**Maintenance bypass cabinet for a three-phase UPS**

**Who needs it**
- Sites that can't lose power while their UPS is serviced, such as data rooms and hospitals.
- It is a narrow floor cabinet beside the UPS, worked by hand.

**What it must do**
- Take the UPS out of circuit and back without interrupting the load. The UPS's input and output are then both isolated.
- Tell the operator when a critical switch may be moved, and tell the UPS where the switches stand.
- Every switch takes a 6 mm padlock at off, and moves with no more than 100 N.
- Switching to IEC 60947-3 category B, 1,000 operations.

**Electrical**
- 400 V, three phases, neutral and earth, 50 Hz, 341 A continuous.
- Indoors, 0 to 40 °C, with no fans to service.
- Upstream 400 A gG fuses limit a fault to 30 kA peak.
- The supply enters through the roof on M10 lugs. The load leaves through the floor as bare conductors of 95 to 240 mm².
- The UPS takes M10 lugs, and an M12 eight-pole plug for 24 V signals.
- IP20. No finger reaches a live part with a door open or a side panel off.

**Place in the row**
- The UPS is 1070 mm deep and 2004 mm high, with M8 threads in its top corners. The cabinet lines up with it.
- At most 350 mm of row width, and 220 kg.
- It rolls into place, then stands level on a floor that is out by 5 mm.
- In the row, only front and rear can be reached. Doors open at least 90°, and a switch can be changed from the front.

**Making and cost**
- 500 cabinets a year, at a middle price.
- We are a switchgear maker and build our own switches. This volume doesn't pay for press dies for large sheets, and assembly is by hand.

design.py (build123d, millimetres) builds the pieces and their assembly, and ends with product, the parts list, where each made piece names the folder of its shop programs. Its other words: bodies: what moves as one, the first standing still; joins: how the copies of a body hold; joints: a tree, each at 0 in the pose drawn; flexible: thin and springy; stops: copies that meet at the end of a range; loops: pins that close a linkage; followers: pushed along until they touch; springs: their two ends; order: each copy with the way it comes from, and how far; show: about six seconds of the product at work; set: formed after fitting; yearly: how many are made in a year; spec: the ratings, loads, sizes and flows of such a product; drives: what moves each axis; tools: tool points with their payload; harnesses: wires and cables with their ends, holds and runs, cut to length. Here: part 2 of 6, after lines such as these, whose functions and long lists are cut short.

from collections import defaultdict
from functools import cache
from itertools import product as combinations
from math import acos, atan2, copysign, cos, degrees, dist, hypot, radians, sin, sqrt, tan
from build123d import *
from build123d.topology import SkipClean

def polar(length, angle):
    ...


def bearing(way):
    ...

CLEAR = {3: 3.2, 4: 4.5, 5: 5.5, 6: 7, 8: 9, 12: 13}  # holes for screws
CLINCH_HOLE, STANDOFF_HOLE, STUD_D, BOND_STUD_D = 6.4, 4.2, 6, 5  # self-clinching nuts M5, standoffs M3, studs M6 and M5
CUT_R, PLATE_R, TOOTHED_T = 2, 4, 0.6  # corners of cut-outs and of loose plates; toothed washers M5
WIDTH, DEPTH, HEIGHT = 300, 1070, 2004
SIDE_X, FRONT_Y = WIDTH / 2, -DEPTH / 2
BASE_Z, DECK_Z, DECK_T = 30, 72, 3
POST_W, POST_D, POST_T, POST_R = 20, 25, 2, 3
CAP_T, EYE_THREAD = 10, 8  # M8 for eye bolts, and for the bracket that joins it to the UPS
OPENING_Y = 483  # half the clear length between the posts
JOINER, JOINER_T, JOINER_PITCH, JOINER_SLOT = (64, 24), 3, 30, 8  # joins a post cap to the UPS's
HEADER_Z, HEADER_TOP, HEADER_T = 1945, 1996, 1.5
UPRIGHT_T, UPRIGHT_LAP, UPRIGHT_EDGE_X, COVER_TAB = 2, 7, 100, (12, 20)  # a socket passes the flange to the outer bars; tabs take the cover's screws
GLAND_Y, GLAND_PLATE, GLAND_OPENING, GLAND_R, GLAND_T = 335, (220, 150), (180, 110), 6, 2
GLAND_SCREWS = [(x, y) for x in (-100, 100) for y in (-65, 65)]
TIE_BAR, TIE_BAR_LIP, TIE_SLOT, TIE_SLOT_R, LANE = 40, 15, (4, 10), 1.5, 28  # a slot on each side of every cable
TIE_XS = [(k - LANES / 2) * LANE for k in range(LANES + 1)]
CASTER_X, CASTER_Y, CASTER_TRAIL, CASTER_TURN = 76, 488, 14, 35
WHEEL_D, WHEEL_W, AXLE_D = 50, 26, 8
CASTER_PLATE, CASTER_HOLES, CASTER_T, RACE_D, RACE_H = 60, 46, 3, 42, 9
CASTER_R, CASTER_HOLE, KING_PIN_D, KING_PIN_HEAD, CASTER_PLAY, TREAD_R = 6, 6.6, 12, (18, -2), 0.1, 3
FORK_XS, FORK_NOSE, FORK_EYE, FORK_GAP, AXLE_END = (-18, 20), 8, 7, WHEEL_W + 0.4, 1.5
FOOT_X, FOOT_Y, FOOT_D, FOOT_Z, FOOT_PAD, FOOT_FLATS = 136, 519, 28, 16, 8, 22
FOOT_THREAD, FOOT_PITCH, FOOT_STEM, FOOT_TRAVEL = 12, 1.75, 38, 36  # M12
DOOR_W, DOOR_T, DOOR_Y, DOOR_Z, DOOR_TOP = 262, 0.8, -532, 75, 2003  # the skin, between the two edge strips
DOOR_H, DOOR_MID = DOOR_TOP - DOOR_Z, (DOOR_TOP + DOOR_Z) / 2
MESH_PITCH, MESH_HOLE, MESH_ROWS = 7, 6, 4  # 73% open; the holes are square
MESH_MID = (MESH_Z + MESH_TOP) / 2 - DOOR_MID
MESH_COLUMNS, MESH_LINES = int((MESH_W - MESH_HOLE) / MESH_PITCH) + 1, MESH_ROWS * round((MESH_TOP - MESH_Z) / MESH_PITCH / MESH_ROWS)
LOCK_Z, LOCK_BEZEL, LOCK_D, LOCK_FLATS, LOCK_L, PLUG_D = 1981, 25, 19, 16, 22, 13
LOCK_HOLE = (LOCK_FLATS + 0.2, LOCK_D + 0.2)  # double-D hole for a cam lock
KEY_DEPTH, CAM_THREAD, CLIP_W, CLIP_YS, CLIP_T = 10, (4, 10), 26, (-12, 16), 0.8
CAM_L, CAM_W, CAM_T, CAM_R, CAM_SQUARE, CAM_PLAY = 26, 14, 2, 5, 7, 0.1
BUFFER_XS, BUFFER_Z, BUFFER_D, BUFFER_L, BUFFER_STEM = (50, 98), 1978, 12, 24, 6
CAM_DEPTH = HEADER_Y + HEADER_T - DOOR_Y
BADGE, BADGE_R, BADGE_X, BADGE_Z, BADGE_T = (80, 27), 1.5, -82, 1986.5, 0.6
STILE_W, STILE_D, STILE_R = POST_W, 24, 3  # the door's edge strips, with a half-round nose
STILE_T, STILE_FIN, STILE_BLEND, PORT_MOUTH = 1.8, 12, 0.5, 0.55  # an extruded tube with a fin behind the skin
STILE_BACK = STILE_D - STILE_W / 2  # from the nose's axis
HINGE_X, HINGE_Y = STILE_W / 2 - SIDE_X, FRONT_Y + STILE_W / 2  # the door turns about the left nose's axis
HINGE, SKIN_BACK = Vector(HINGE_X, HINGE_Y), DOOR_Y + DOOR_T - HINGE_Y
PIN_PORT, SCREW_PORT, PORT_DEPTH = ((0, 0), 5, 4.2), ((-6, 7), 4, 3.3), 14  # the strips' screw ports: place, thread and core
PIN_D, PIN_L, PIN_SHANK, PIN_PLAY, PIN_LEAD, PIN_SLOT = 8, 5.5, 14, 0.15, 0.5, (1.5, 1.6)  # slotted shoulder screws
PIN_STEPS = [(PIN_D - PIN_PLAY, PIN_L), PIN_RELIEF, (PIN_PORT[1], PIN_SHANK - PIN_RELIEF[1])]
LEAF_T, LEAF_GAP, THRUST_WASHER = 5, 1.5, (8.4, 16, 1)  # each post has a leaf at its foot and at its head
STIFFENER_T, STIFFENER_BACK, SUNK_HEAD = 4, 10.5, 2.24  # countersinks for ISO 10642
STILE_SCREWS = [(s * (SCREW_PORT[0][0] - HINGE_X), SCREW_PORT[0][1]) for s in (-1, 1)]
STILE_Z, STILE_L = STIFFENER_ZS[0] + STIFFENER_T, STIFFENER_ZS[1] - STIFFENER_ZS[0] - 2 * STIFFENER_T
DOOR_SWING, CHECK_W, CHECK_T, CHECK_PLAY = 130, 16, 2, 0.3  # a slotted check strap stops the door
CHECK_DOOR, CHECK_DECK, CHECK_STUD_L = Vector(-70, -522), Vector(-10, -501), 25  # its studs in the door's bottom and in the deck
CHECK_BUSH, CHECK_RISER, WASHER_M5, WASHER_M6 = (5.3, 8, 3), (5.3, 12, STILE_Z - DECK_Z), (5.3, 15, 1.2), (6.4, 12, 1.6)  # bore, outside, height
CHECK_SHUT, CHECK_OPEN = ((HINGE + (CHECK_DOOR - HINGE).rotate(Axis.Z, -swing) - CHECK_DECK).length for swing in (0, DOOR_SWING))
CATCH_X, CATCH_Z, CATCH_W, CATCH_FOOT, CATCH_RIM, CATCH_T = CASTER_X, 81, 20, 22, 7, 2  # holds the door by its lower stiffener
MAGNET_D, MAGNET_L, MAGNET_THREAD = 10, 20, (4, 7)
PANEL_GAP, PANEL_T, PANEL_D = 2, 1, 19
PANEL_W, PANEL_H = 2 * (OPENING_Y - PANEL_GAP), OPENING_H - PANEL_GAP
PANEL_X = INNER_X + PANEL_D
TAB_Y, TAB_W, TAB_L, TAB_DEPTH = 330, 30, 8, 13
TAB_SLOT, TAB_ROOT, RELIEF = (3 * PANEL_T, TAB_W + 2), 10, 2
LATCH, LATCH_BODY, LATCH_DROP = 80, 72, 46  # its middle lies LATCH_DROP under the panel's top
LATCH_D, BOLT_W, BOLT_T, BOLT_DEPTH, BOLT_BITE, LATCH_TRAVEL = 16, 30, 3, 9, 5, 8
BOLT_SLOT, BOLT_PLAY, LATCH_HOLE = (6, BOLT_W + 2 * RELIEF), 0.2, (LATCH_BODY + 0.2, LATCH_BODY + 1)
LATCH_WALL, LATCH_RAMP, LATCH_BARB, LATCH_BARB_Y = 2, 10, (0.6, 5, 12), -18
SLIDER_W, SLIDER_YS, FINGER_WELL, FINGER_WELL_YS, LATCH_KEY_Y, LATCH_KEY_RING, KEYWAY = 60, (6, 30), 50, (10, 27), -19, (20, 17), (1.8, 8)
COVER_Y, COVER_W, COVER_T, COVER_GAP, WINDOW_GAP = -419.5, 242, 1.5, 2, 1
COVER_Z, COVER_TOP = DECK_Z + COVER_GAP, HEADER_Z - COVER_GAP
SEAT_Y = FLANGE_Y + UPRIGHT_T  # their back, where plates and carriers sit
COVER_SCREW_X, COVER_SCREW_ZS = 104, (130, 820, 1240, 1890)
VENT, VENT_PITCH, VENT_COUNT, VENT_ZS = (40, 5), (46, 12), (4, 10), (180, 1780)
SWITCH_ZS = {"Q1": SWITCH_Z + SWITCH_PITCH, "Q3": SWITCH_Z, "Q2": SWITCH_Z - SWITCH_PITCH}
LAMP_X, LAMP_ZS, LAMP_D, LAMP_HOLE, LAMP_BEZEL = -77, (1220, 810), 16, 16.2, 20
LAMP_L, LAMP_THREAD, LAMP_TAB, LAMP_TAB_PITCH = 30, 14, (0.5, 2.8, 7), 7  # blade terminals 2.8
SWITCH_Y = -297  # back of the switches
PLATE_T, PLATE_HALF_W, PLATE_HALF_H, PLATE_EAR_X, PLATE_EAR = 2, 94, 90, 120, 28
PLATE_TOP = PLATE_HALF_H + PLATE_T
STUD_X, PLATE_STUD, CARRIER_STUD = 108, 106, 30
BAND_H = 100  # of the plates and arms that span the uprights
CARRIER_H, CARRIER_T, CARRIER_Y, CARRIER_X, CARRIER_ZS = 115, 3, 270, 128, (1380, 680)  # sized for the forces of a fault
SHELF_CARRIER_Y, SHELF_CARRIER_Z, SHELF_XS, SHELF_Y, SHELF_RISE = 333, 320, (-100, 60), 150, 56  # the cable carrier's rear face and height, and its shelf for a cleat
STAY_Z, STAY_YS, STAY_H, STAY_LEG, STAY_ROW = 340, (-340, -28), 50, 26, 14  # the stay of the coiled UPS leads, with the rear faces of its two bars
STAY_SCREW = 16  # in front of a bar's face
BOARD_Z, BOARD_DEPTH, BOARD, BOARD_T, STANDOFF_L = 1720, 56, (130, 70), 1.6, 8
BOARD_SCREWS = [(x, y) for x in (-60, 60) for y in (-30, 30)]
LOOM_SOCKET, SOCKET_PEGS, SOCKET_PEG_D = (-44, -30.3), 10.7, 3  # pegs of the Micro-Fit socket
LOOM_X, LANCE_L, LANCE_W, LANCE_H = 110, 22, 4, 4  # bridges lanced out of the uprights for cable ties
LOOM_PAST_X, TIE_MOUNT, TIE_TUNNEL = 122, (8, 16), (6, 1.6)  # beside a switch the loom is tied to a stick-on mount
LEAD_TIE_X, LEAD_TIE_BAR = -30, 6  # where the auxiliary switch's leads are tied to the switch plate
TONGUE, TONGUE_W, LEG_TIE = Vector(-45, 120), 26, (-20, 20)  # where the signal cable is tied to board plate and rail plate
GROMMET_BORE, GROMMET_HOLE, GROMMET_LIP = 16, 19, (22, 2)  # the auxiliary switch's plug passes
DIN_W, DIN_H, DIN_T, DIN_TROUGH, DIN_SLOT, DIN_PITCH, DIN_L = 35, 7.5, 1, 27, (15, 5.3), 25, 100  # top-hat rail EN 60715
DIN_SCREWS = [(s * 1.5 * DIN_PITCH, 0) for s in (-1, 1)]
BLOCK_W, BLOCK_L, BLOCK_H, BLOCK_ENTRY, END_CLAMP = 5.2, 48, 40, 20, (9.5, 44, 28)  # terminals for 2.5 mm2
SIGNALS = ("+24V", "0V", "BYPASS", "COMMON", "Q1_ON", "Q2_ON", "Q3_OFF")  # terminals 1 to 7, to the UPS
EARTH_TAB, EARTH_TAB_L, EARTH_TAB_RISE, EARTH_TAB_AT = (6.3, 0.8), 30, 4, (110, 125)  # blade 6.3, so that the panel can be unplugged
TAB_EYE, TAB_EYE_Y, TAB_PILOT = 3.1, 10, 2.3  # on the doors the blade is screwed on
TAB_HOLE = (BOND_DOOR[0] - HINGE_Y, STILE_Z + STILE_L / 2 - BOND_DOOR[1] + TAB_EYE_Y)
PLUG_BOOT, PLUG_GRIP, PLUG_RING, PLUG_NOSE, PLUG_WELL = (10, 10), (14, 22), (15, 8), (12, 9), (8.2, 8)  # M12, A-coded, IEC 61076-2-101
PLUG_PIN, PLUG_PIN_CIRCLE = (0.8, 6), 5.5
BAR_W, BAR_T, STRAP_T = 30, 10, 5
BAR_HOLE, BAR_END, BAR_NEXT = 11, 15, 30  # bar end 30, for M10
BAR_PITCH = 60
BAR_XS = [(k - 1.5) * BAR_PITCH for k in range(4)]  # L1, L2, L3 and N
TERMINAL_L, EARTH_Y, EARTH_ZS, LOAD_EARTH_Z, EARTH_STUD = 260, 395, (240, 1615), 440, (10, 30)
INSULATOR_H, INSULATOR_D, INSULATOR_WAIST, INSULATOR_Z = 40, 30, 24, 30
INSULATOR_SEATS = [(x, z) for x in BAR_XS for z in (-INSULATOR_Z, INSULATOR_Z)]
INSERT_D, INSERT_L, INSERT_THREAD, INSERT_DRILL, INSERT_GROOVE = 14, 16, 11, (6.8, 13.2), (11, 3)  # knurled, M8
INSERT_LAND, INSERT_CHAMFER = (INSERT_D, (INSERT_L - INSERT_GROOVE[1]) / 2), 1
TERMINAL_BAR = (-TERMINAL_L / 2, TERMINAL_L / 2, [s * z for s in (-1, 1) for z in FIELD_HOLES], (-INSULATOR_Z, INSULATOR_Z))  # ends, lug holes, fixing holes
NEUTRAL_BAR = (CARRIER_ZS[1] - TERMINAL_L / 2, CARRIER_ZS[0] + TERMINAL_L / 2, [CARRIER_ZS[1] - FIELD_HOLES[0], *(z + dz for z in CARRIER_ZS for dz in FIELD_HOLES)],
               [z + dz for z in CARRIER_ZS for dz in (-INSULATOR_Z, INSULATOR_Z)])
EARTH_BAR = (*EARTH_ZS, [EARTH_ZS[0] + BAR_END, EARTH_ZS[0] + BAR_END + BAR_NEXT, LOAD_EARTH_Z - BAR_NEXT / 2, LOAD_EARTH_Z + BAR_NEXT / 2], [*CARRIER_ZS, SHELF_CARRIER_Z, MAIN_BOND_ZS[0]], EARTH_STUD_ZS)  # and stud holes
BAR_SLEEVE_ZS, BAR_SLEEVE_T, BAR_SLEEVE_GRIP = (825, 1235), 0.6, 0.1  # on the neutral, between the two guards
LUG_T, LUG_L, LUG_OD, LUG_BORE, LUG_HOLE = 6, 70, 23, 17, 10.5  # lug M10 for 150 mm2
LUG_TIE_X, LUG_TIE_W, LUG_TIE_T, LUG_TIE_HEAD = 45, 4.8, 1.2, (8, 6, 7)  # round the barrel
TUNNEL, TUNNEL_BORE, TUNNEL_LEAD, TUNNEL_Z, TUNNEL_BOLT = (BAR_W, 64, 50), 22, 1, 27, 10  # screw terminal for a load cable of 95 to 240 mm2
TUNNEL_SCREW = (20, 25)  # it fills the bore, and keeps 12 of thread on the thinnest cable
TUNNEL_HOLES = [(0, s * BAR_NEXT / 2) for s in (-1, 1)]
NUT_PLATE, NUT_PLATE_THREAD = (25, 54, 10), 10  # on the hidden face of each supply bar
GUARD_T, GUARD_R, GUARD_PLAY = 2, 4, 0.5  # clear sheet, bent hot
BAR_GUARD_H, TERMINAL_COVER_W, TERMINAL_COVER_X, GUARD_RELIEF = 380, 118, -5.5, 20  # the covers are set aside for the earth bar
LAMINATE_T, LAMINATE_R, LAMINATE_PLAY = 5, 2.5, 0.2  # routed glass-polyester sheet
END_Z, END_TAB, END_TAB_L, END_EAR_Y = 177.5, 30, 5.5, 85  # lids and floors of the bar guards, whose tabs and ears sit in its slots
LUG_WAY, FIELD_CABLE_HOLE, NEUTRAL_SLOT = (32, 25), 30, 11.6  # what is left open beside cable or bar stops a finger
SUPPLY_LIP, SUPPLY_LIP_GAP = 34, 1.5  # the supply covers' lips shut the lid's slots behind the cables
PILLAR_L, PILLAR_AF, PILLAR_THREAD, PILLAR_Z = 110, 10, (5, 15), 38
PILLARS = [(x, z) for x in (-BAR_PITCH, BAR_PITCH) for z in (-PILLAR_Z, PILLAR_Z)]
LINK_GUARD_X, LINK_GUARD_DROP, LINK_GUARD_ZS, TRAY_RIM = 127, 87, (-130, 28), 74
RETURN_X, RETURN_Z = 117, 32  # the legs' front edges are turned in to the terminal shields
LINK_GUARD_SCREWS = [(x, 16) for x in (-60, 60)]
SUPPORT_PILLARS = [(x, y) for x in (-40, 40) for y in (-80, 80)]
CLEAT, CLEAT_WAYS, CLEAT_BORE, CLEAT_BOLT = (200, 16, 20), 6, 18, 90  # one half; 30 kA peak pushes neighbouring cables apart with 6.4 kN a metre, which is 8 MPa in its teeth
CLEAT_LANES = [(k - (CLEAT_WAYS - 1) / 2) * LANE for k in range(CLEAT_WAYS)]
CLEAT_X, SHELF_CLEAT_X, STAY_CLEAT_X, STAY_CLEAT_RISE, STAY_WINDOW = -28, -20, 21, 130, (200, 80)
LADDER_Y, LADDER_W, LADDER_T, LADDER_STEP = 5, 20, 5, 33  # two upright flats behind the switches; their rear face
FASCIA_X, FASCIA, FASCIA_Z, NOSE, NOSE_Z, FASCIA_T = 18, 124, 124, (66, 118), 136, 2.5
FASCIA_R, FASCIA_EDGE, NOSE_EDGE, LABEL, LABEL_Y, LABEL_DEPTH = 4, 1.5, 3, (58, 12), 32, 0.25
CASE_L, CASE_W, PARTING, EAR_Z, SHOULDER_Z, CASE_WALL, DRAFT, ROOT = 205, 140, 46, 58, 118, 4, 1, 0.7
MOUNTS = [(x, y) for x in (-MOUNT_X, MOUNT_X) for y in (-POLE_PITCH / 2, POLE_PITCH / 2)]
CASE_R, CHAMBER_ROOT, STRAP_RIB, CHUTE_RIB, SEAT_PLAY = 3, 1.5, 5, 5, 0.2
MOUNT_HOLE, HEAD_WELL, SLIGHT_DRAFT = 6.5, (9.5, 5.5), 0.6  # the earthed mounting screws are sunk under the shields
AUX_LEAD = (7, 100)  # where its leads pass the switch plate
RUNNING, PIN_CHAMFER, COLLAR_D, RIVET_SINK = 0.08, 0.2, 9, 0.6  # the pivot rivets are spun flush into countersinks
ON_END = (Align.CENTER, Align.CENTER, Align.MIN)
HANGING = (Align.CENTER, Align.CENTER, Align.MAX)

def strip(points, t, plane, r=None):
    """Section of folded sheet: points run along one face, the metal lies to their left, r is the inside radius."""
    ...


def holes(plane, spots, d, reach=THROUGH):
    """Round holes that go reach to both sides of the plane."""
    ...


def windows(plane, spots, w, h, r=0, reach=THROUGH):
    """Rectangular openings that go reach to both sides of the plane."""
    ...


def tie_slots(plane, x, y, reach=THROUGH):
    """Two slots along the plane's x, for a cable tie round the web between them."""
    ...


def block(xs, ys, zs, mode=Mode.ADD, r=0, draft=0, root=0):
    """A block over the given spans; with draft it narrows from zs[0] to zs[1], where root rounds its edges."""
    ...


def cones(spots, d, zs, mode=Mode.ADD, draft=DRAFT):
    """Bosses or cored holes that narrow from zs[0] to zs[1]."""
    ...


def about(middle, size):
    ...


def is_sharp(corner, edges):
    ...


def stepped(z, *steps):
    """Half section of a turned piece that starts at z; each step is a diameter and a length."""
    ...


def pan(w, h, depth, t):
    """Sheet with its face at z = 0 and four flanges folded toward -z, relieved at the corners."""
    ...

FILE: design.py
@cache
def make_gland_plate():
    """Aluminium, so that single cores may pass through holes of their own."""
    with BuildPart() as plate:
        with BuildSketch():
            RectangleRounded(*GLAND_PLATE, PLATE_R)
            with Locations(*GLAND_SCREWS):
                Circle(CLEAR[5] / 2, mode=Mode.SUBTRACT)
        extrude(amount=GLAND_T)
    return plate.part


@cache
def make_joining_plate():
    with BuildPart() as plate:
        with BuildSketch():
            RectangleRounded(*JOINER, PLATE_R)
            with GridLocations(JOINER_PITCH, 0, 2, 1):
                SlotCenterToCenter(JOINER_SLOT, CLEAR[EYE_THREAD], mode=Mode.SUBTRACT)
        extrude(amount=JOINER_T)
    return plate.part


# ================================================================ casters and feet
@cache
def make_caster_plate():
    with BuildPart() as plate:
        with BuildSketch():
            RectangleRounded(CASTER_PLATE, CASTER_PLATE, CASTER_R)
            with GridLocations(CASTER_HOLES, CASTER_HOLES, 2, 2):
                Circle(CASTER_HOLE / 2, mode=Mode.SUBTRACT)
        extrude(amount=-CASTER_T)
        revolve(stepped(-CASTER_T, (RACE_D, -RACE_H), (KING_PIN_D, -CASTER_T - CASTER_PLAY), KING_PIN_HEAD), Axis.Z)
    return plate.part


@cache
def make_caster_fork():
    top, half, axle = DECK_Z - DECK_T - CASTER_T - RACE_H, FORK_GAP / 2 + CASTER_T, Vector(CASTER_TRAIL, WHEEL_D / 2)
    with BuildPart() as fork:
        with BuildSketch(Plane.XZ):
            Polygon((FORK_XS[0], top), (FORK_XS[0], top - FORK_NOSE), axle - Vector(5, 4), (FORK_XS[1], axle.Y), (FORK_XS[1], top), align=None)
            with Locations(axle):
                Circle(FORK_EYE)
        extrude(amount=half, both=True)
        block(about(0, CASTER_PLATE), about(0, FORK_GAP), (0, top - CASTER_T), Mode.SUBTRACT)
        holes(Plane.XY.offset(top), [(0, 0)], KING_PIN_D + CASTER_PLAY, CASTER_T)
        with BuildSketch(Plane.XZ), Locations(axle):
            Circle(AXLE_D / 2)
        extrude(amount=half + AXLE_END, both=True)
    return fork.part


@cache
def make_caster_wheel():
    with BuildPart() as wheel:
        Cylinder(WHEEL_D / 2, WHEEL_W)
        fillet(wheel.edges().filter_by(GeomType.CIRCLE), TREAD_R)
        Hole((AXLE_D + CASTER_PLAY) / 2)
    return wheel.part


@cache
def make_foot():
    neck = BASE_Z - FOOT_Z - FOOT_PAD
    with BuildPart() as foot:
        revolve(stepped(-neck - FOOT_PAD, (FOOT_D, FOOT_PAD), (FOOT_THREAD, neck + FOOT_STEM)), Axis.Z)
        chamfer(foot.edges().filter_by(GeomType.CIRCLE).group_by(SortBy.RADIUS)[-1], 1)
        with BuildSketch():
            RegularPolygon(FOOT_FLATS / 2, 6, major_radius=False)
        extrude(amount=-neck)
    return foot.part


# ================================================================ doors
def door_blank():
    with BuildSketch() as blank:
        Rectangle(DOOR_W, DOOR_H)
        with BuildSketch(mode=Mode.SUBTRACT), Locations((0, LOCK_Z - DOOR_MID)):
            Circle(LOCK_HOLE[1] / 2)
            Rectangle(LOCK_HOLE[0], LOCK_BEZEL, mode=Mode.INTERSECT)
    return blank.face()


def mesh_bands():
    """The skin's plain ends, and its field of staggered holes, a band for each pass of the cluster punch."""
    high, field = MESH_ROWS * MESH_PITCH, Pos(0, MESH_MID)
    middles = [Vector(i - (MESH_COLUMNS - 1) / 2 + (-1) ** j / 4, j - (MESH_ROWS - 1) / 2) * MESH_PITCH for j in range(MESH_ROWS) for i in range(MESH_COLUMNS)]
    corners = [polar(MESH_HOLE / sqrt(2), 45 - 90 * k) for k in range(4)]
    yield from (door_blank() - field * Face.make_rect(WIDTH, MESH_LINES * MESH_PITCH)).faces()
    for band in field * list(GridLocations(0, high, 1, MESH_LINES // MESH_ROWS)):
        yield Face(Wire.make_rect(DOOR_W, high, Plane(band)), [Wire.make_polygon([band.position + middle + corner for corner in corners]) for middle in middles])


@cache
def make_door():
    first, *others = (Solid.extrude(band, (0, 0, -DOOR_T)) for band in mesh_bands())
    with BuildPart() as door, SkipClean():
        add(first.fuse(*others, glue=True), clean=False)
    return door.part


def nose(back, inset=0):
    """The outline of an edge strip about its nose's axis."""
    r = STILE_W / 2 - inset
    with BuildSketch() as outline:
        Circle(r)
        Rectangle(2 * r, back - inset, align=(Align.CENTER, Align.MIN))
    return outline.sketch


def stile_section():
    """The right edge strip. It is closed, so that the door doesn't twist between its lock and its magnet."""
    outside, inside, boss = nose(STILE_BACK), nose(STILE_BACK, STILE_T), SCREW_PORT[2] / 2 + STILE_T
    with BuildSketch() as hollow:
        add(inside)
        Circle(PIN_PORT[2] / 2 + STILE_T, mode=Mode.SUBTRACT)
        Rectangle(STILE_T, STILE_W, align=(Align.CENTER, Align.MAX), mode=Mode.SUBTRACT)
        with Locations(Vector(SCREW_PORT[0]) + Vector(-1, 1) * (STILE_W / 2 - boss)):
            RectangleRounded(STILE_W, STILE_W, boss, mode=Mode.SUBTRACT)
    with BuildSketch() as section:
        add(outside)
        fillet(section.vertices().group_by(Axis.Y)[-1], STILE_R)
        with Locations((-(STILE_W / 2 + STILE_FIN) / 2, SKIN_BACK + STILE_T / 2)):
            Rectangle(STILE_W / 2 + STILE_FIN, STILE_T)
        add(hollow.sketch, mode=Mode.SUBTRACT)
        for (at, _, core), opens in ((PIN_PORT, 90), (SCREW_PORT, 0)):
            with Locations(at):
                Circle(core / 2, mode=Mode.SUBTRACT)
                Rectangle(core + STILE_T, PORT_MOUTH * core, opens, (Align.MIN, Align.CENTER), Mode.SUBTRACT)
        fillet([corner for corner in section.vertices() if is_sharp(corner, section.edges())], STILE_BLEND)
    return section.sketch


@cache
def make_door_stile():
    """Upside down, it is the left one."""
    section = stile_section()
    with BuildPart() as stile:
        extrude(section, STILE_L / 2, both=True)
        for (at, d, _), z in combinations((PIN_PORT, SCREW_PORT), about(0, STILE_L)):
            holes(Plane.XY.offset(z), [at], d, PORT_DEPTH)
        holes(Plane.YZ.offset(-STILE_W / 2), [TAB_HOLE], TAB_PILOT, 1.5 * STILE_T)
    return stile.part


def stiffener_blank():
    """Its ears cap the edge strips. The hole between them takes the check strap's stud, or the hook of the paint line."""
    ear, axes = nose(STILE_BACK), [(x, 0) for x in (-HINGE_X, HINGE_X)]
    with BuildPart() as flat:
        with BuildSketch() as outline:
            with Locations(*axes):
                add(ear)
            with Locations((0, SKIN_BACK)):
                Rectangle(-2 * HINGE_X, STIFFENER_BACK - SKIN_BACK, align=(Align.CENTER, Align.MIN))
            fillet(outline.vertices().group_by(Axis.Y)[-1], STILE_R)
        extrude(amount=STIFFENER_T)
        holes(Plane.XY, axes, PIN_PORT[1] + SEAT_PLAY)
        holes(Plane.XY, STILE_SCREWS, CLEAR[SCREW_PORT[1]])
        holes(Plane.XY, [(CHECK_DOOR.X, CHECK_DOOR.Y - HINGE_Y)], BOND_STUD_D)
    return flat.part


@cache
def make_door_stiffener():
    """Joins the edge strips at the door's bottom or top."""
    blank = stiffener_blank()
    with BuildPart() as flat:
        add(blank)
        cones(STILE_SCREWS, SUNK_HEAD * SCREW_PORT[1], (0, (SUNK_HEAD - 1) * SCREW_PORT[1] / 2), Mode.SUBTRACT, draft=45)
    return flat.part


@cache
def make_check_strap():
    """Its eye turns on the door, and the far end of its slot meets the bush on the deck."""
    wide, near, far = CHECK_BUSH[1] + CHECK_PLAY, CHECK_SHUT - CHECK_T, CHECK_OPEN - CHECK_PLAY / 2
    with BuildPart() as strap:
        with BuildSketch():
            SlotCenterPoint(((far + CHECK_T) / 2, 0), (0, 0), CHECK_W)
            SlotCenterPoint(((near + far) / 2, 0), (far, 0), wide, mode=Mode.SUBTRACT)
            Circle(wide / 2, mode=Mode.SUBTRACT)
        extrude(amount=CHECK_T)
    return strap.part


@cache
def make_badge():
    with BuildPart() as badge:
        with BuildSketch():
            RectangleRounded(*BADGE, BADGE_R)
        extrude(amount=BADGE_T)
    return badge.part


@cache
def make_hinge_leaf():
    """It has the edge strip's outline, and its square end is welded to the post."""
    outline = nose(-OPENING_Y - POST_D - HINGE_Y)
    with BuildPart() as leaf:
        extrude(outline, LEAF_T)
        Hole(PIN_D / 2)
    return leaf.part


@cache
def make_hinge_pin():
    """Its head is the journal, and clamps the stiffener to the edge strip."""
    with BuildPart() as pin:
        revolve(stepped(-PIN_L, *PIN_STEPS), Axis.Z)
        ends = pin.edges().filter_by(GeomType.CIRCLE).sort_by(Axis.Z)
        chamfer([ends[0], ends[-1]], PIN_LEAD)
        windows(Plane.XY.offset(-PIN_L), [(0, 0)], 2 * PIN_D, PIN_SLOT[0], reach=PIN_SLOT[1])
    return pin.part


@cache
def make_lock_barrel():
    with BuildPart() as barrel:
        Cone(LOCK_BEZEL / 2, LOCK_BEZEL / 2 - 2.5, DOOR_Y - FRONT_Y, align=ON_END)
        with BuildSketch():
            Circle(LOCK_D / 2)
            Rectangle(LOCK_FLATS, LOCK_BEZEL, mode=Mode.INTERSECT)
        extrude(amount=-LOCK_L)
        Hole(PLUG_D / 2 + 0.05)
    return barrel.part


@cache
def make_lock_plug():
    proud = DOOR_Y - FRONT_Y
    with BuildPart() as plug:
        revolve(stepped(-CAM_DEPTH, (PLUG_D, CAM_DEPTH + proud)), Axis.Z)
        block(about(0, CAM_SQUARE), about(0, CAM_SQUARE), (-CAM_DEPTH, -CAM_DEPTH - CAM_T + 0.2), r=1)
        block(about(0, KEYWAY[0]), about(0, KEYWAY[1]), (proud, -KEY_DEPTH), Mode.SUBTRACT)
        holes(Plane.XY.offset(-CAM_DEPTH - CAM_T), [(0, 0)], *CAM_THREAD)
    return plug.part


@cache
def make_lock_clip():
    with BuildPart() as clip:
        block(about(0, CLIP_W), CLIP_YS, (0, -CLIP_T), r=CUT_R)
        block(about(0, LOCK_FLATS), (CLIP_YS[0], LOCK_D / 2), (0, -CLIP_T), Mode.SUBTRACT)
    return clip.part


@cache
def make_lock_cam():
    with BuildPart() as cam:
        with BuildSketch():
            with Locations((0, (CAM_W / 2 - CAM_L) / 2)):
                RectangleRounded(CAM_W, CAM_L + CAM_W / 2, CAM_R)
            RectangleRounded(CAM_SQUARE + CAM_PLAY, CAM_SQUARE + CAM_PLAY, CAM_T / 2, mode=Mode.SUBTRACT)
        extrude(amount=-CAM_T)
    return cam.part


@cache
def make_buffer():
    with BuildPart() as buffer:
        revolve(stepped(-HEADER_T - 3, (BUFFER_STEM + 1.2, 3), (BUFFER_STEM, HEADER_T), (BUFFER_D, BUFFER_L)), Axis.Z)
        ends = buffer.edges().filter_by(GeomType.CIRCLE).sort_by(Axis.Z)
        chamfer([ends[0], ends[-1]], 1.5)
    return buffer.part


@cache
def make_catch_bracket():
    with BuildPart() as bracket:
        extrude(strip([(0, CATCH_Z + CATCH_RIM - DECK_Z), (0, 0), (CATCH_FOOT, 0)], CATCH_T, Plane.YZ), CATCH_W / 2, both=True)
        holes(Plane.XZ, [(0, CATCH_Z - DECK_Z)], CLEAR[MAGNET_THREAD[0]])
    return bracket.part


@cache
def make_door_magnet():
    with BuildPart() as magnet:
        Cylinder(MAGNET_D / 2, MAGNET_L, align=ON_END)
        chamfer(magnet.edges().filter_by(GeomType.CIRCLE), PIN_CHAMFER)
        holes(Plane.XY, [(0, 0)], *MAGNET_THREAD)
    return magnet.part


# ================================================================ side panels
@cache
def make_side_panel():
    foot = -PANEL_H / 2
    with BuildPart() as panel:
        pan(PANEL_W, PANEL_H, PANEL_D, PANEL_T)
        for x in (-TAB_Y, TAB_Y):  # tabs turned down out of the lower flange
            block(about(x, TAB_W + 2 * RELIEF), about(foot, 4 * PANEL_T), (-TAB_ROOT, -PANEL_D), Mode.SUBTRACT)
            tab = strip([(foot - TAB_L, -TAB_DEPTH - PANEL_T), (foot + PANEL_T, -TAB_DEPTH - PANEL_T), (foot + PANEL_T, -TAB_ROOT)], PANEL_T, Plane.YZ.offset(x))
            extrude(tab, TAB_W / 2, both=True)
        windows(Plane.XY, [(0, PANEL_H / 2 - LATCH_DROP)], *LATCH_HOLE, r=CUT_R)
        block(about(0, BOLT_SLOT[1]), about(PANEL_H / 2, 4 * PANEL_T), (RELIEF - BOLT_DEPTH, -PANEL_D), Mode.SUBTRACT)
    return panel.part


@cache
def make_latch_housing():
    half, (barb, barb_depth, barb_w) = LATCH_BODY / 2, LATCH_BARB
    with BuildPart() as housing:
        with BuildSketch(Plane.YZ):
            Polygon((half, 0), (-half, 0), (-half, -LATCH_WALL), (LATCH_RAMP - half, -LATCH_D), (half, -LATCH_D), align=None)
        extrude(amount=half, both=True)
        block(about(0, LATCH_BODY), about(0, LATCH_BODY), (0, -LATCH_D), Mode.INTERSECT, r=3)
        block(about(0, LATCH), about(0, LATCH), (0, SIDE_X - PANEL_X), r=5)
        with BuildSketch(Plane.XZ.offset(-LATCH_BARB_Y)):  # barbs behind the sheet
            Polygon((half + barb, -PANEL_T), (-half - barb, -PANEL_T), (-half, -barb_depth), (half, -barb_depth), align=None)
        extrude(amount=barb_w / 2, both=True)
        block(about(0, SLIDER_W), (SLIDER_YS[0] - LATCH_TRAVEL, SLIDER_YS[1]), (LATCH_WALL, LATCH_WALL - LATCH_D), Mode.SUBTRACT, r=CUT_R)
        block(about(0, BOLT_W + 2 * BOLT_PLAY), (0, half), about(-BOLT_DEPTH - BOLT_T / 2, BOLT_T + BOLT_PLAY), Mode.SUBTRACT)
        with BuildSketch(), Locations((0, LATCH_KEY_Y)):  # key cylinder
            Circle(LATCH_KEY_RING[0] / 2)
            Circle(LATCH_KEY_RING[1] / 2, mode=Mode.SUBTRACT)
            Rectangle(*KEYWAY)
        extrude(amount=LATCH_WALL, both=True, mode=Mode.SUBTRACT)
    return housing.part


@cache
def make_latch_slider():
    root, tip = SLIDER_YS[1], LATCH_DROP + PANEL_GAP + BOLT_BITE
    with BuildPart() as slider:
        block(about(0, SLIDER_W - BOLT_PLAY), SLIDER_YS, (0, LATCH_WALL + BOLT_PLAY / 2 - LATCH_D), r=CUT_R)
        block(about(0, FINGER_WELL), FINGER_WELL_YS, (0, -BOLT_DEPTH + 1), Mode.SUBTRACT, r=3)
        with BuildSketch(Plane.YZ):
            Polygon((root, -BOLT_DEPTH), (root, -BOLT_DEPTH - BOLT_T), (tip - 4, -BOLT_DEPTH - BOLT_T), (tip, -BOLT_DEPTH - 0.5), (tip, -BOLT_DEPTH), align=None)
        extrude(amount=BOLT_W / 2, both=True)
    return slider.part


# ================================================================ inner covers and plates
def cover_blank():
    """A flat sheet whose long edges lie on the uprights' flanges; y is the height above the floor, z points at the door."""
    block(about(0, COVER_W), (COVER_Z, COVER_TOP), (0, COVER_T))
    holes(Plane.XY, [(x, z) for x in (-COVER_SCREW_X, COVER_SCREW_X) for z in COVER_SCREW_ZS], CLEAR[5])


@cache
def make_front_cover():
    with BuildPart() as cover:
        cover_blank()
        windows(Plane.XY, [(FASCIA_X, z) for z in SWITCH_ZS.values()], FASCIA + 2 * WINDOW_GAP, FASCIA + 2 * WINDOW_GAP, r=FASCIA_R + WINDOW_GAP)
        holes(Plane.XY, [(LAMP_X, z) for z in LAMP_ZS], LAMP_HOLE)
    return cover.part


@cache
def make_rear_cover():
    with BuildPart() as cover:
        cover_blank()
        with BuildSketch(), Locations(*[(0, z) for z in VENT_ZS]), GridLocations(*VENT_PITCH, *VENT_COUNT):
            SlotOverall(*VENT)
        extrude(amount=COVER_T, mode=Mode.SUBTRACT)
    return cover.part


@cache
def make_lamp():
    with BuildPart() as lamp:
        revolve(stepped(-LAMP_L, (LAMP_D - 2, LAMP_L - LAMP_THREAD), (LAMP_D, LAMP_THREAD), (LAMP_BEZEL, 2), (LAMP_D - 2, 3)), Axis.Z)
        fillet(lamp.edges().sort_by(Axis.Z)[-1], 2.5)
        with Locations(*[(x, 0, -LAMP_L) for x in about(0, LAMP_TAB_PITCH)]):
            Box(*LAMP_TAB, align=HANGING)
    return lamp.part


@cache
def make_switch_plate():
    """A hat whose legs part one switch's room from the next."""
    rise, inside, edge = SWITCH_Y - SEAT_Y, PLATE_HALF_H, PLATE_HALF_H + PLATE_EAR
    with BuildPart() as plate:
        section = strip([(edge, rise), (inside, rise), (inside, 0), (-inside, 0), (-inside, rise), (-edge, rise)], PLATE_T, Plane.YZ)
        extrude(section, PLATE_HALF_W, both=True)
        for s in (-1, 1):
            block((-PLATE_EAR_X, PLATE_EAR_X), (s * (inside + 3 * PLATE_T), s * edge), (rise - PLATE_T, rise), r=CUT_R)
        holes(Plane.XY, [(x, y) for x in (-STUD_X, STUD_X) for y in (-PLATE_STUD, PLATE_STUD)], CLEAR[6])
        holes(Plane.XY, MOUNTS, CLINCH_HOLE)
        holes(Plane.XY, SUPPORT_PILLARS, CLEAR[5])
        upper_leg = Plane.XZ.offset(-inside)
        holes(upper_leg, [AUX_LEAD], GROMMET_HOLE, PLATE_T)
        holes(Plane.XZ, LINK_GUARD_SCREWS, CLINCH_HOLE)
        tie_slots(upper_leg, LEAD_TIE_X, AUX_LEAD[1], PLATE_T)
    return plate.part


@cache
def make_tie_mount():
    with BuildPart() as mount:
        block(about(0, TIE_MOUNT[0]), about(0, TIE_MOUNT[1]), (0, LANCE_H), r=1)
        windows(Plane.YZ, [(0, LANCE_H / 2)], *TIE_TUNNEL)
    return mount.part


@cache
def make_grommet():
    with BuildPart() as grommet:
        revolve(stepped(-GROMMET_LIP[1], GROMMET_LIP, (GROMMET_HOLE, PLATE_T), GROMMET_LIP), Axis.Z)
        rims = grommet.edges().filter_by(GeomType.CIRCLE).sort_by(Axis.Z)
        fillet([rims[0], rims[-1]], (GROMMET_LIP[0] - GROMMET_HOLE) / 2)
        Hole(GROMMET_BORE / 2)
    return grommet.part

def control_hat(*tongues):
    """Spans two uprights, with its face set back from the inner cover; a slotted tongue takes each cable's pull."""
    inside = PLATE_HALF_W - 2 * PLATE_T
    section = strip([(PLATE_EAR_X, BOARD_DEPTH), (inside, BOARD_DEPTH), (inside, 0), (-inside, 0), (-inside, BOARD_DEPTH), (-PLATE_EAR_X, BOARD_DEPTH)], PLATE_T, Plane.XZ)
    extrude(section, BAND_H / 2, both=True)
    holes(Plane.XY, [(x, y) for x in (-STUD_X, STUD_X) for y in (-CARRIER_STUD, CARRIER_STUD)], CLEAR[6])
    tie_slots(Plane.YZ, *LEG_TIE)
    for tongue in tongues:
        block(about(tongue.X, TONGUE_W), (0, tongue.Y + copysign(TONGUE_W / 2, tongue.Y)), (-PLATE_T, 0), r=PLATE_R)
        tie_slots(Plane.XY, tongue.X, tongue.Y)


@cache
def make_board_plate():
    with BuildPart() as plate:
        control_hat(TONGUE)
        holes(Plane.XY, BOARD_SCREWS, STANDOFF_HOLE)
    return plate.part


@cache
def make_rail_plate():
    with BuildPart() as plate:
        control_hat(TONGUE, -TONGUE)
        holes(Plane.XY, DIN_SCREWS, CLINCH_HOLE)
    return plate.part


@cache
def make_din_rail():
    lip, wall = DIN_W / 2, DIN_TROUGH / 2
    with BuildPart() as rail:
        section = strip([(-lip, DIN_H - DIN_T), (-wall, DIN_H - DIN_T), (-wall, 0), (wall, 0), (wall, DIN_H - DIN_T), (lip, DIN_H - DIN_T)], DIN_T, Plane.YZ, r=0.8)
        extrude(section, DIN_L / 2, both=True)
        with BuildSketch(), GridLocations(DIN_PITCH, 0, DIN_L // DIN_PITCH, 1):
            SlotOverall(*DIN_SLOT)
        extrude(amount=DIN_T, mode=Mode.SUBTRACT)
    return rail.part


def rail_block(wide, long, high):
    """A slab on a DIN foot, whose hooks reach behind the rail's lips; z = 0 is the lips' face."""
    half, foot, hook, slope = long / 2, -4, 1.5, 8
    with BuildSketch(Plane.YZ) as side:
        Polygon((-half, foot), (half, foot), (half, high - slope), (half - slope, high), (slope - half, high), (-half, high - slope), align=None)
        Rectangle(DIN_W + 0.1, DIN_T + 0.1, align=(Align.CENTER, Align.MAX), mode=Mode.SUBTRACT)
        Rectangle(DIN_W - 2 * hook, -foot, align=(Align.CENTER, Align.MAX), mode=Mode.SUBTRACT)
    extrude(side.sketch, wide / 2, both=True)


@cache
def make_terminal_block():
    with BuildPart() as terminal:
        rail_block(BLOCK_W, BLOCK_L, BLOCK_H)
        holes(Plane.XY.offset(BLOCK_H), [(0, y) for y in about(0, BLOCK_L / 2)], 4, 8)  # wells of the clamping screws
        for y in about(0, BLOCK_L):
            windows(Plane.XZ.offset(y), [(0, BLOCK_ENTRY)], 3.6, 5, reach=4)
    return terminal.part


@cache
def make_end_clamp():
    with BuildPart() as clamp:
        rail_block(*END_CLAMP)
        holes(Plane.XY.offset(END_CLAMP[2]), [(0, 0)], 6, 8)
    return clamp.part


@cache
def make_earth_tab():
    """Its foot is spot-welded to the panel; the blade points along -y."""
    (wide, t), half = EARTH_TAB, EARTH_TAB_L / 2
    with BuildPart() as tab:
        extrude(strip([(-half, EARTH_TAB_RISE), (-EARTH_TAB_RISE / 2, EARTH_TAB_RISE), (EARTH_TAB_RISE / 2, 0), (half, 0)], t, Plane.YZ), wide / 2, both=True)
    return tab.part


@cache
def make_door_tab():
    with BuildPart() as tab:
        add(make_earth_tab())
        holes(Plane.XY, [(0, TAB_EYE_Y)], TAB_EYE)
    return tab.part


@cache
def make_signal_plug():
    """The cable comes in at z = 0; seven pins stand round the eighth."""
    steps = PLUG_BOOT, PLUG_GRIP, PLUG_RING, PLUG_NOSE
    mouth = sum(length for _, length in steps)
    with BuildPart() as plug:
        revolve(stepped(0, *steps), Axis.Z)
        holes(Plane.XY.offset(mouth), [(0, 0)], *PLUG_WELL)
        with BuildSketch(Plane.XY.offset(mouth - PLUG_WELL[1])):
            Circle(PLUG_PIN[0] / 2)
            with PolarLocations(PLUG_PIN_CIRCLE / 2, len(SIGNALS)):
                Circle(PLUG_PIN[0] / 2)
        extrude(amount=PLUG_PIN[1])
    return plug.part


@cache
def make_plug_tie():
    """Drawn tight round the plug's grip and a web of the board plate, which lies toward -x."""
    r, middle = PLUG_GRIP[0] / 2, PLUG_BOOT[1] + PLUG_GRIP[1] / 2
    corner = Vector(-r - PLATE_T, LEAD_TIE_BAR / 2)
    touch = polar(r, bearing(corner) - degrees(acos(r / corner.length)))
    with BuildPart() as strap:
        with BuildSketch(Plane.XY.offset(middle)) as held:
            with BuildLine():
                legs = Polyline(touch, corner, (corner.X, -corner.Y), (touch.X, -touch.Y))
                ThreePointArc(legs @ 1, (r, 0), legs @ 0)
            make_face()
            inside = held.face()
            offset(amount=LUG_TIE_T)
            add(inside, mode=Mode.SUBTRACT)
        extrude(amount=LUG_TIE_W / 2, both=True)
        block((r, r + LUG_TIE_HEAD[1]), about(0, LUG_TIE_HEAD[2]), about(middle, LUG_TIE_HEAD[0]), r=1)
    return strap.part


@cache
def make_interface_board():
    with BuildPart() as board:
        with BuildSketch():
            Rectangle(*BOARD)
            with Locations(*BOARD_SCREWS):
                Circle(CLEAR[3] / 2, mode=Mode.SUBTRACT)
            with Locations(LOOM_SOCKET), GridLocations(SOCKET_PEGS, 0, 2, 1):
                Circle(SOCKET_PEG_D / 2, mode=Mode.SUBTRACT)
        extrude(amount=BOARD_T)
    return board.part


def carrier_hat(face_y, high):
    """Spans the rear uprights, with the rear face of its web at y = 0; the earth bar is bolted inside its right leg."""
    deep = -SEAT_Y - face_y
    section = strip([(-UPRIGHT_EDGE_X, deep), (-CARRIER_X, deep), (-CARRIER_X, -CARRIER_T), (CARRIER_X, -CARRIER_T), (CARRIER_X, deep), (UPRIGHT_EDGE_X, deep)], CARRIER_T, Plane.XY)
    extrude(section, high / 2, both=True)
    holes(Plane.XZ.offset(-deep), [(x, z) for x in (-STUD_X, STUD_X) for z in (-CARRIER_STUD, CARRIER_STUD)], CLEAR[6], CARRIER_T)
    holes(Plane.YZ.offset(CARRIER_X), [(EARTH_Y - face_y, 0)], CLEAR[8], CARRIER_T)


@cache
def make_bar_carrier():
    with BuildPart() as carrier:
        carrier_hat(CARRIER_Y, CARRIER_H)
        holes(Plane.XZ, INSULATOR_SEATS, CLEAR[8], CARRIER_T)
        holes(Plane.XZ, PILLARS, CLEAR[5], CARRIER_T)
    return carrier.part


@cache
def make_cable_carrier():
    """The installer ties the load's cables behind its web, and the neutral lead is tied in front; its shelf bears a cleat."""
    reach = SHELF_Y - SHELF_CARRIER_Y
    with BuildPart() as carrier:
        carrier_hat(SHELF_CARRIER_Y, BAND_H)
        shelf = strip([(0, BAND_H / 2 - CARRIER_T), (0, SHELF_RISE), (reach, SHELF_RISE)], CARRIER_T, Plane.YZ.offset(SHELF_XS[0]))
        extrude(shelf, SHELF_XS[1] - SHELF_XS[0], dir=(1, 0, 0))
        block(about(SHELF_CLEAT_X, CLEAT[0]), about(reach, LADDER_W), (SHELF_RISE - CARRIER_T, SHELF_RISE), r=PLATE_R)
        holes(Plane.XY, [(x, reach) for x in about(SHELF_CLEAT_X, 2 * CLEAT_BOLT)], CLEAR[6])
        slots = [(x, z) for lane in BAR_XS for x in about(lane, LANE) for z in (-STAY_ROW, STAY_ROW)]
        windows(Plane.XZ, slots, *TIE_SLOT, r=TIE_SLOT_R, reach=CARRIER_T)
    return carrier.part


@cache
def make_stay_arm():
    """Reaches back from a front upright; turned over, it serves the other side."""
    reach = STAY_YS[1] - SEAT_Y
    with BuildPart() as arm:
        extrude(strip([(UPRIGHT_EDGE_X, 0), (CARRIER_X, 0), (CARRIER_X, reach)], PLATE_T, Plane.XY), BAND_H / 2, both=True)
        with BuildSketch(Plane.YZ):
            edge = [(0, BAND_H / 2), (STAY_LEG, BAND_H / 2), (reach, STAY_H / 2)]
            Polygon(*((y, -z) for y, z in edge), *reversed(edge), align=None)
        extrude(amount=CARRIER_X, mode=Mode.INTERSECT)
        holes(Plane.XZ, [(STUD_X, z) for z in (-CARRIER_STUD, CARRIER_STUD)], CLEAR[6])
        holes(Plane.YZ, [(y - STAY_SCREW - SEAT_Y, z) for y in STAY_YS for z in (-STAY_ROW, STAY_ROW)], CLEAR[5])
    return arm.part


def stay_channel(top):
    """The upper row of tie slots is for the cables behind it, the lower for the lugs in front."""
    half = CARRIER_X - PLATE_T
    extrude(strip([(half, -STAY_LEG), (half, 0), (-half, 0), (-half, -STAY_LEG)], PLATE_T, Plane.XY.offset(top)), top + STAY_H / 2, dir=(0, 0, -1))
    windows(Plane.XZ, [(x, z) for x in TIE_XS for z in (-STAY_ROW, STAY_ROW)], *TIE_SLOT, r=TIE_SLOT_R)
    holes(Plane.YZ, [(-STAY_SCREW, z) for z in (-STAY_ROW, STAY_ROW)], CLINCH_HOLE)


@cache
def make_stay_bar():
    with BuildPart() as bar:
        stay_channel(STAY_H / 2)
    return bar.part


@cache
def make_cleat_stay():
    """The coil's rear bar, which reaches up to the UPS leads' last cleat."""
    with BuildPart() as bar:
        stay_channel(STAY_CLEAT_RISE + LADDER_W / 2)
        windows(Plane.XZ, [(0, (STAY_CLEAT_RISE + STAY_ROW) / 2)], *STAY_WINDOW, r=GLAND_R)
        holes(Plane.XZ, [(x, STAY_CLEAT_RISE) for x in about(STAY_CLEAT_X, 2 * CLEAT_BOLT)], CLEAR[6])
    return bar.part


def cleat_outside():
    block(about(0, CLEAT[0]), about(0, CLEAT[1]), (0, CLEAT[2]), r=CASE_R, draft=DRAFT)


@cache
def make_cleat():
    """Two of them, face to face, grip up to six cables."""
    with BuildPart() as half:
        cleat_outside()
        holes(Plane.XZ, [(x, 0) for x in CLEAT_LANES], CLEAT_BORE)
        cones([(x, 0) for x in (-CLEAT_BOLT, CLEAT_BOLT)], CLEAR[6], (0, CLEAT[2]), Mode.SUBTRACT, draft=SLIGHT_DRAFT)
    return half.part


# ================================================================ bars, links and lugs
def insert_section():
    """The buried end is chamfered, so that it leaves no notch in the moulding."""
    steps = stepped(0, INSERT_LAND, INSERT_GROOVE, INSERT_LAND)
    return chamfer(steps.vertices().group_by(Axis.Z)[0].sort_by(Axis.X)[-1], INSERT_CHAMFER)


@cache
def make_insulator():
    end, waist, half = INSULATOR_D / 2, INSULATOR_WAIST / 2, INSULATOR_H / 2
    pocket = INSERTS[0] * insert_section()
    with BuildPart() as insulator:
        with BuildSketch(Plane.XZ) as section:
            Polygon((0, 0), (end, 0), (end, 8), (waist, 11), (waist, half - 4), (end, half - 1.5), (end, half), (0, half), align=None)
            fillet(section.vertices().group_by(Axis.X)[1], CASE_R)
        revolve(axis=Axis.Z)
        revolve(pocket, Axis.Z, mode=Mode.SUBTRACT)
        mirror(about=Plane.XY.offset(half))
    return insulator.part


@cache
def make_insulator_insert():
    section = insert_section()
    with BuildPart() as insert:
        revolve(section, Axis.Z)
        revolve(stepped(INSERT_L, (8, -INSERT_THREAD), (INSERT_DRILL[0], INSERT_THREAD - INSERT_DRILL[1])), Axis.Z, mode=Mode.SUBTRACT)
    return insert.part


def flat_bar(low, high, lug_holes, fixing_holes, stud_holes=()):
    """An upright bar: y is the height, z the thickness."""
    with BuildPart() as bar:
        block(about(0, BAR_W), (low, high), (0, BAR_T))
        holes(Plane.XY, [(0, y) for y in lug_holes], BAR_HOLE)
        holes(Plane.XY, [(0, y) for y in fixing_holes], CLEAR[8])
        if stud_holes:
            holes(Plane.XY, [(0, y) for y in stud_holes], EARTH_STUD[0])
    return bar.part


@cache
def make_terminal_bar():
    return flat_bar(*TERMINAL_BAR)


@cache
def make_neutral_bar():
    return flat_bar(*NEUTRAL_BAR)


@cache
def make_bar_sleeve():
    with BuildPart() as sleeve:
        with BuildSketch(Plane.XY.offset(BAR_SLEEVE_ZS[0])):
            RectangleRounded(BAR_W + 2 * BAR_SLEEVE_T, BAR_T + 2 * BAR_SLEEVE_T, BAR_SLEEVE_T)
            Rectangle(BAR_W - BAR_SLEEVE_GRIP, BAR_T - BAR_SLEEVE_GRIP, mode=Mode.SUBTRACT)
        extrude(amount=BAR_SLEEVE_ZS[1] - BAR_SLEEVE_ZS[0])
    return sleeve.part


@cache
def make_earth_bar():
    return flat_bar(*EARTH_BAR)


@cache
def make_screw_terminal():
    """Two bolts M10 hold it on a bar's end; two set screws press the bare conductor into its bore."""
    with BuildPart() as terminal:
        Box(*TUNNEL, align=ON_END)
        holes(Plane.XZ, [(0, TUNNEL_Z)], TUNNEL_BORE)
        chamfer(terminal.edges().filter_by(GeomType.CIRCLE), TUNNEL_LEAD)
        holes(Plane.XY, TUNNEL_HOLES, TUNNEL_BOLT, TUNNEL_Z)
        holes(Plane.XY.offset(TUNNEL[2]), TUNNEL_HOLES, TUNNEL_SCREW[0], TUNNEL[2] - TUNNEL_Z)
    return terminal.part


@cache
def make_nut_plate():
    """Its lower bolt keeps it on the bar while the upper one is out for the supply's lug, so that one spanner makes the joint from the rear."""
    with BuildPart() as plate:
        Box(*NUT_PLATE, align=ON_END)
        holes(Plane.XY, TUNNEL_HOLES, NUT_PLATE_THREAD)
    return plate.part


@cache
def make_bar_guard():
    """Wraps a carrier from the front, and keeps hands off its bars while a side panel is out."""
    half, face = CARRIER_X + GUARD_PLAY + GUARD_T, -CARRIER_T - GUARD_T
    with BuildPart() as guard:
        extrude(strip([(-half, PILLAR_L), (-half, face), (half, face), (half, PILLAR_L)], GUARD_T, Plane.XY, GUARD_R), BAR_GUARD_H / 2, both=True)
        holes(Plane.XZ, INSULATOR_SEATS, GUARD_RELIEF)
        holes(Plane.XZ, PILLARS, CLEAR[5])
        slot = LAMINATE_T + LAMINATE_PLAY
        windows(Plane.XZ, [(x, z) for x in (-BAR_PITCH, BAR_PITCH) for z in (-END_Z, END_Z)], END_TAB + 2 * LAMINATE_R, slot)
        windows(Plane.YZ, [(PILLAR_L, z) for z in (-END_Z, END_Z)], 2 * (PILLAR_L - END_EAR_Y + LAMINATE_R), slot)
    return guard.part


def lug_ways(spots, turn=0):
    """Windows as wide as a lug's palm and as high as its sleeved barrel, so that a finished lead goes straight through."""
    with BuildSketch() as ways, Locations(*spots):
        RectangleRounded(*LUG_WAY, LAMINATE_R, rotation=turn)
    extrude(ways.sketch, LAMINATE_T, mode=Mode.SUBTRACT)


def guard_end(lugs=0, cables_y=None, comb_y=None, neutral=False):
    """Lid or floor of a bar guard, with ways for the cabinet's own lugs, the installer's cables and the neutral bar. The terminal covers keep it in."""
    half, front, rear = CARRIER_X + GUARD_PLAY - LAMINATE_PLAY, LAMINATE_PLAY - CARRIER_T, PILLAR_L - LAMINATE_PLAY
    (left, right), tip, ear = about(BAR_PITCH, END_TAB), front - END_TAB_L, half + END_TAB_L
    side = [(left, front), (left, tip), (right, tip), (right, front), (half, front), (half, END_EAR_Y), (ear, END_EAR_Y), (ear, rear)]
    with BuildPart() as plate:
        with BuildSketch() as outline:
            Polygon(*side, *((-x, y) for x, y in reversed(side)), align=None)
            fillet(outline.vertices().filter_by(lambda corner: abs(corner.X) > right and corner.Y < 0), GUARD_R)
            if neutral:
                with Locations((BAR_XS[3] - BAR_W / 2 - LAMINATE_R, INSULATOR_H + BAR_T / 2)):
                    Rectangle(CARRIER_X, NEUTRAL_SLOT, align=(Align.MIN, Align.CENTER), mode=Mode.SUBTRACT)
            fillet(outline.vertices().filter_by(lambda corner: abs(corner.X) <= right or corner.Y > GUARD_R), LAMINATE_R)
            if comb_y:
                with Locations(*[(x, rear) for x in BAR_XS]):
                    SlotCenterToCenter(2 * (rear - INSULATOR_H - BAR_T - comb_y), FIELD_CABLE_HOLE, rotation=90, mode=Mode.SUBTRACT)
        extrude(amount=LAMINATE_T)
        if lugs:
            lug_ways([(x, INSULATOR_H - LUG_OD / 2) for x in BAR_XS[:lugs]])
        if cables_y:
            holes(Plane.XY, [(x, INSULATOR_H + BAR_T + cables_y) for x in BAR_XS], FIELD_CABLE_HOLE)
    return plate.part


@cache
def make_supply_lid():
    """A comb: the supply's cables are laid in from the rear with their lugs on."""
    return guard_end(comb_y=LUG_OD / 2)


@cache
def make_supply_floor():
    return guard_end(lugs=3, neutral=True)


@cache
def make_load_lid():
    return guard_end(neutral=True)


@cache
def make_load_floor():
    return guard_end(lugs=4, cables_y=TUNNEL_Z)


@cache
def make_terminal_cover():
    """Two of them close the load's bar guard from the rear."""
    with BuildPart() as cover:
        with BuildSketch():
            with Locations((TERMINAL_COVER_X, 0)):
                RectangleRounded(TERMINAL_COVER_W, BAR_GUARD_H, GUARD_R)
            with GridLocations(0, 2 * PILLAR_Z, 1, 2):
                Circle(CLEAR[5] / 2, mode=Mode.SUBTRACT)
        extrude(amount=GUARD_T)
    return cover.part


@cache
def make_supply_cover():
    """Two of them close the supply's bar guard from the rear, and reach over its lid; -y is up."""
    lip = -END_Z - LAMINATE_T / 2 - SUPPLY_LIP_GAP
    with BuildPart() as cover:
        extrude(strip([(lip, -SUPPLY_LIP), (lip, 0), (BAR_GUARD_H / 2, 0)], GUARD_T, Plane.YZ.offset(TERMINAL_COVER_X)), TERMINAL_COVER_W / 2, both=True)
        holes(Plane.XY, [(0, y) for y in (-PILLAR_Z, PILLAR_Z)], CLEAR[5])
    return cover.part


@cache
def make_pillar(length, stud=0):
    with BuildPart() as pillar:
        with BuildSketch():
            RegularPolygon(PILLAR_AF / 2, 6, major_radius=False)
        extrude(amount=length)
        holes(Plane.XY.offset(length), [(0, 0)], *PILLAR_THREAD)
        if stud:
            Cylinder(PILLAR_THREAD[0] / 2, stud, align=HANGING)
        else:
            holes(Plane.XY, [(0, 0)], *PILLAR_THREAD)
    return pillar.part


def link_hood(half, drop):
    """Screwed to a leg of the switch plate, round the bare links and lugs behind it."""
    rear, front = LINK_GUARD_ZS
    inside = [(-half, -drop), (-half, PLATE_TOP), (half, PLATE_TOP), (half, -drop)]
    extrude(strip(inside, GUARD_T, Plane.XY.offset(rear), GUARD_R), front - rear, dir=(0, 0, 1))
    holes(Plane.XZ, LINK_GUARD_SCREWS, CLEAR[5])


@cache
def make_link_guard():
    with BuildPart() as guard:
        link_hood(LINK_GUARD_X, LINK_GUARD_DROP)
        for s in (-1, 1):
            inside = [(s * RETURN_X, RETURN_Z), (s * LINK_GUARD_X, RETURN_Z), (s * LINK_GUARD_X, LINK_GUARD_ZS[1])]
            extrude(strip(inside[::s], GUARD_T, Plane.XZ), LINK_GUARD_DROP, both=True)
    return guard.part


@cache
def make_link_tray():
    """Shuts the link guard from below; the guard's legs stand inside its rims, and cannot be spread."""
    with BuildPart() as tray:
        link_hood(LINK_GUARD_X + GUARD_T + GUARD_PLAY, -TRAY_RIM)
    return tray.part
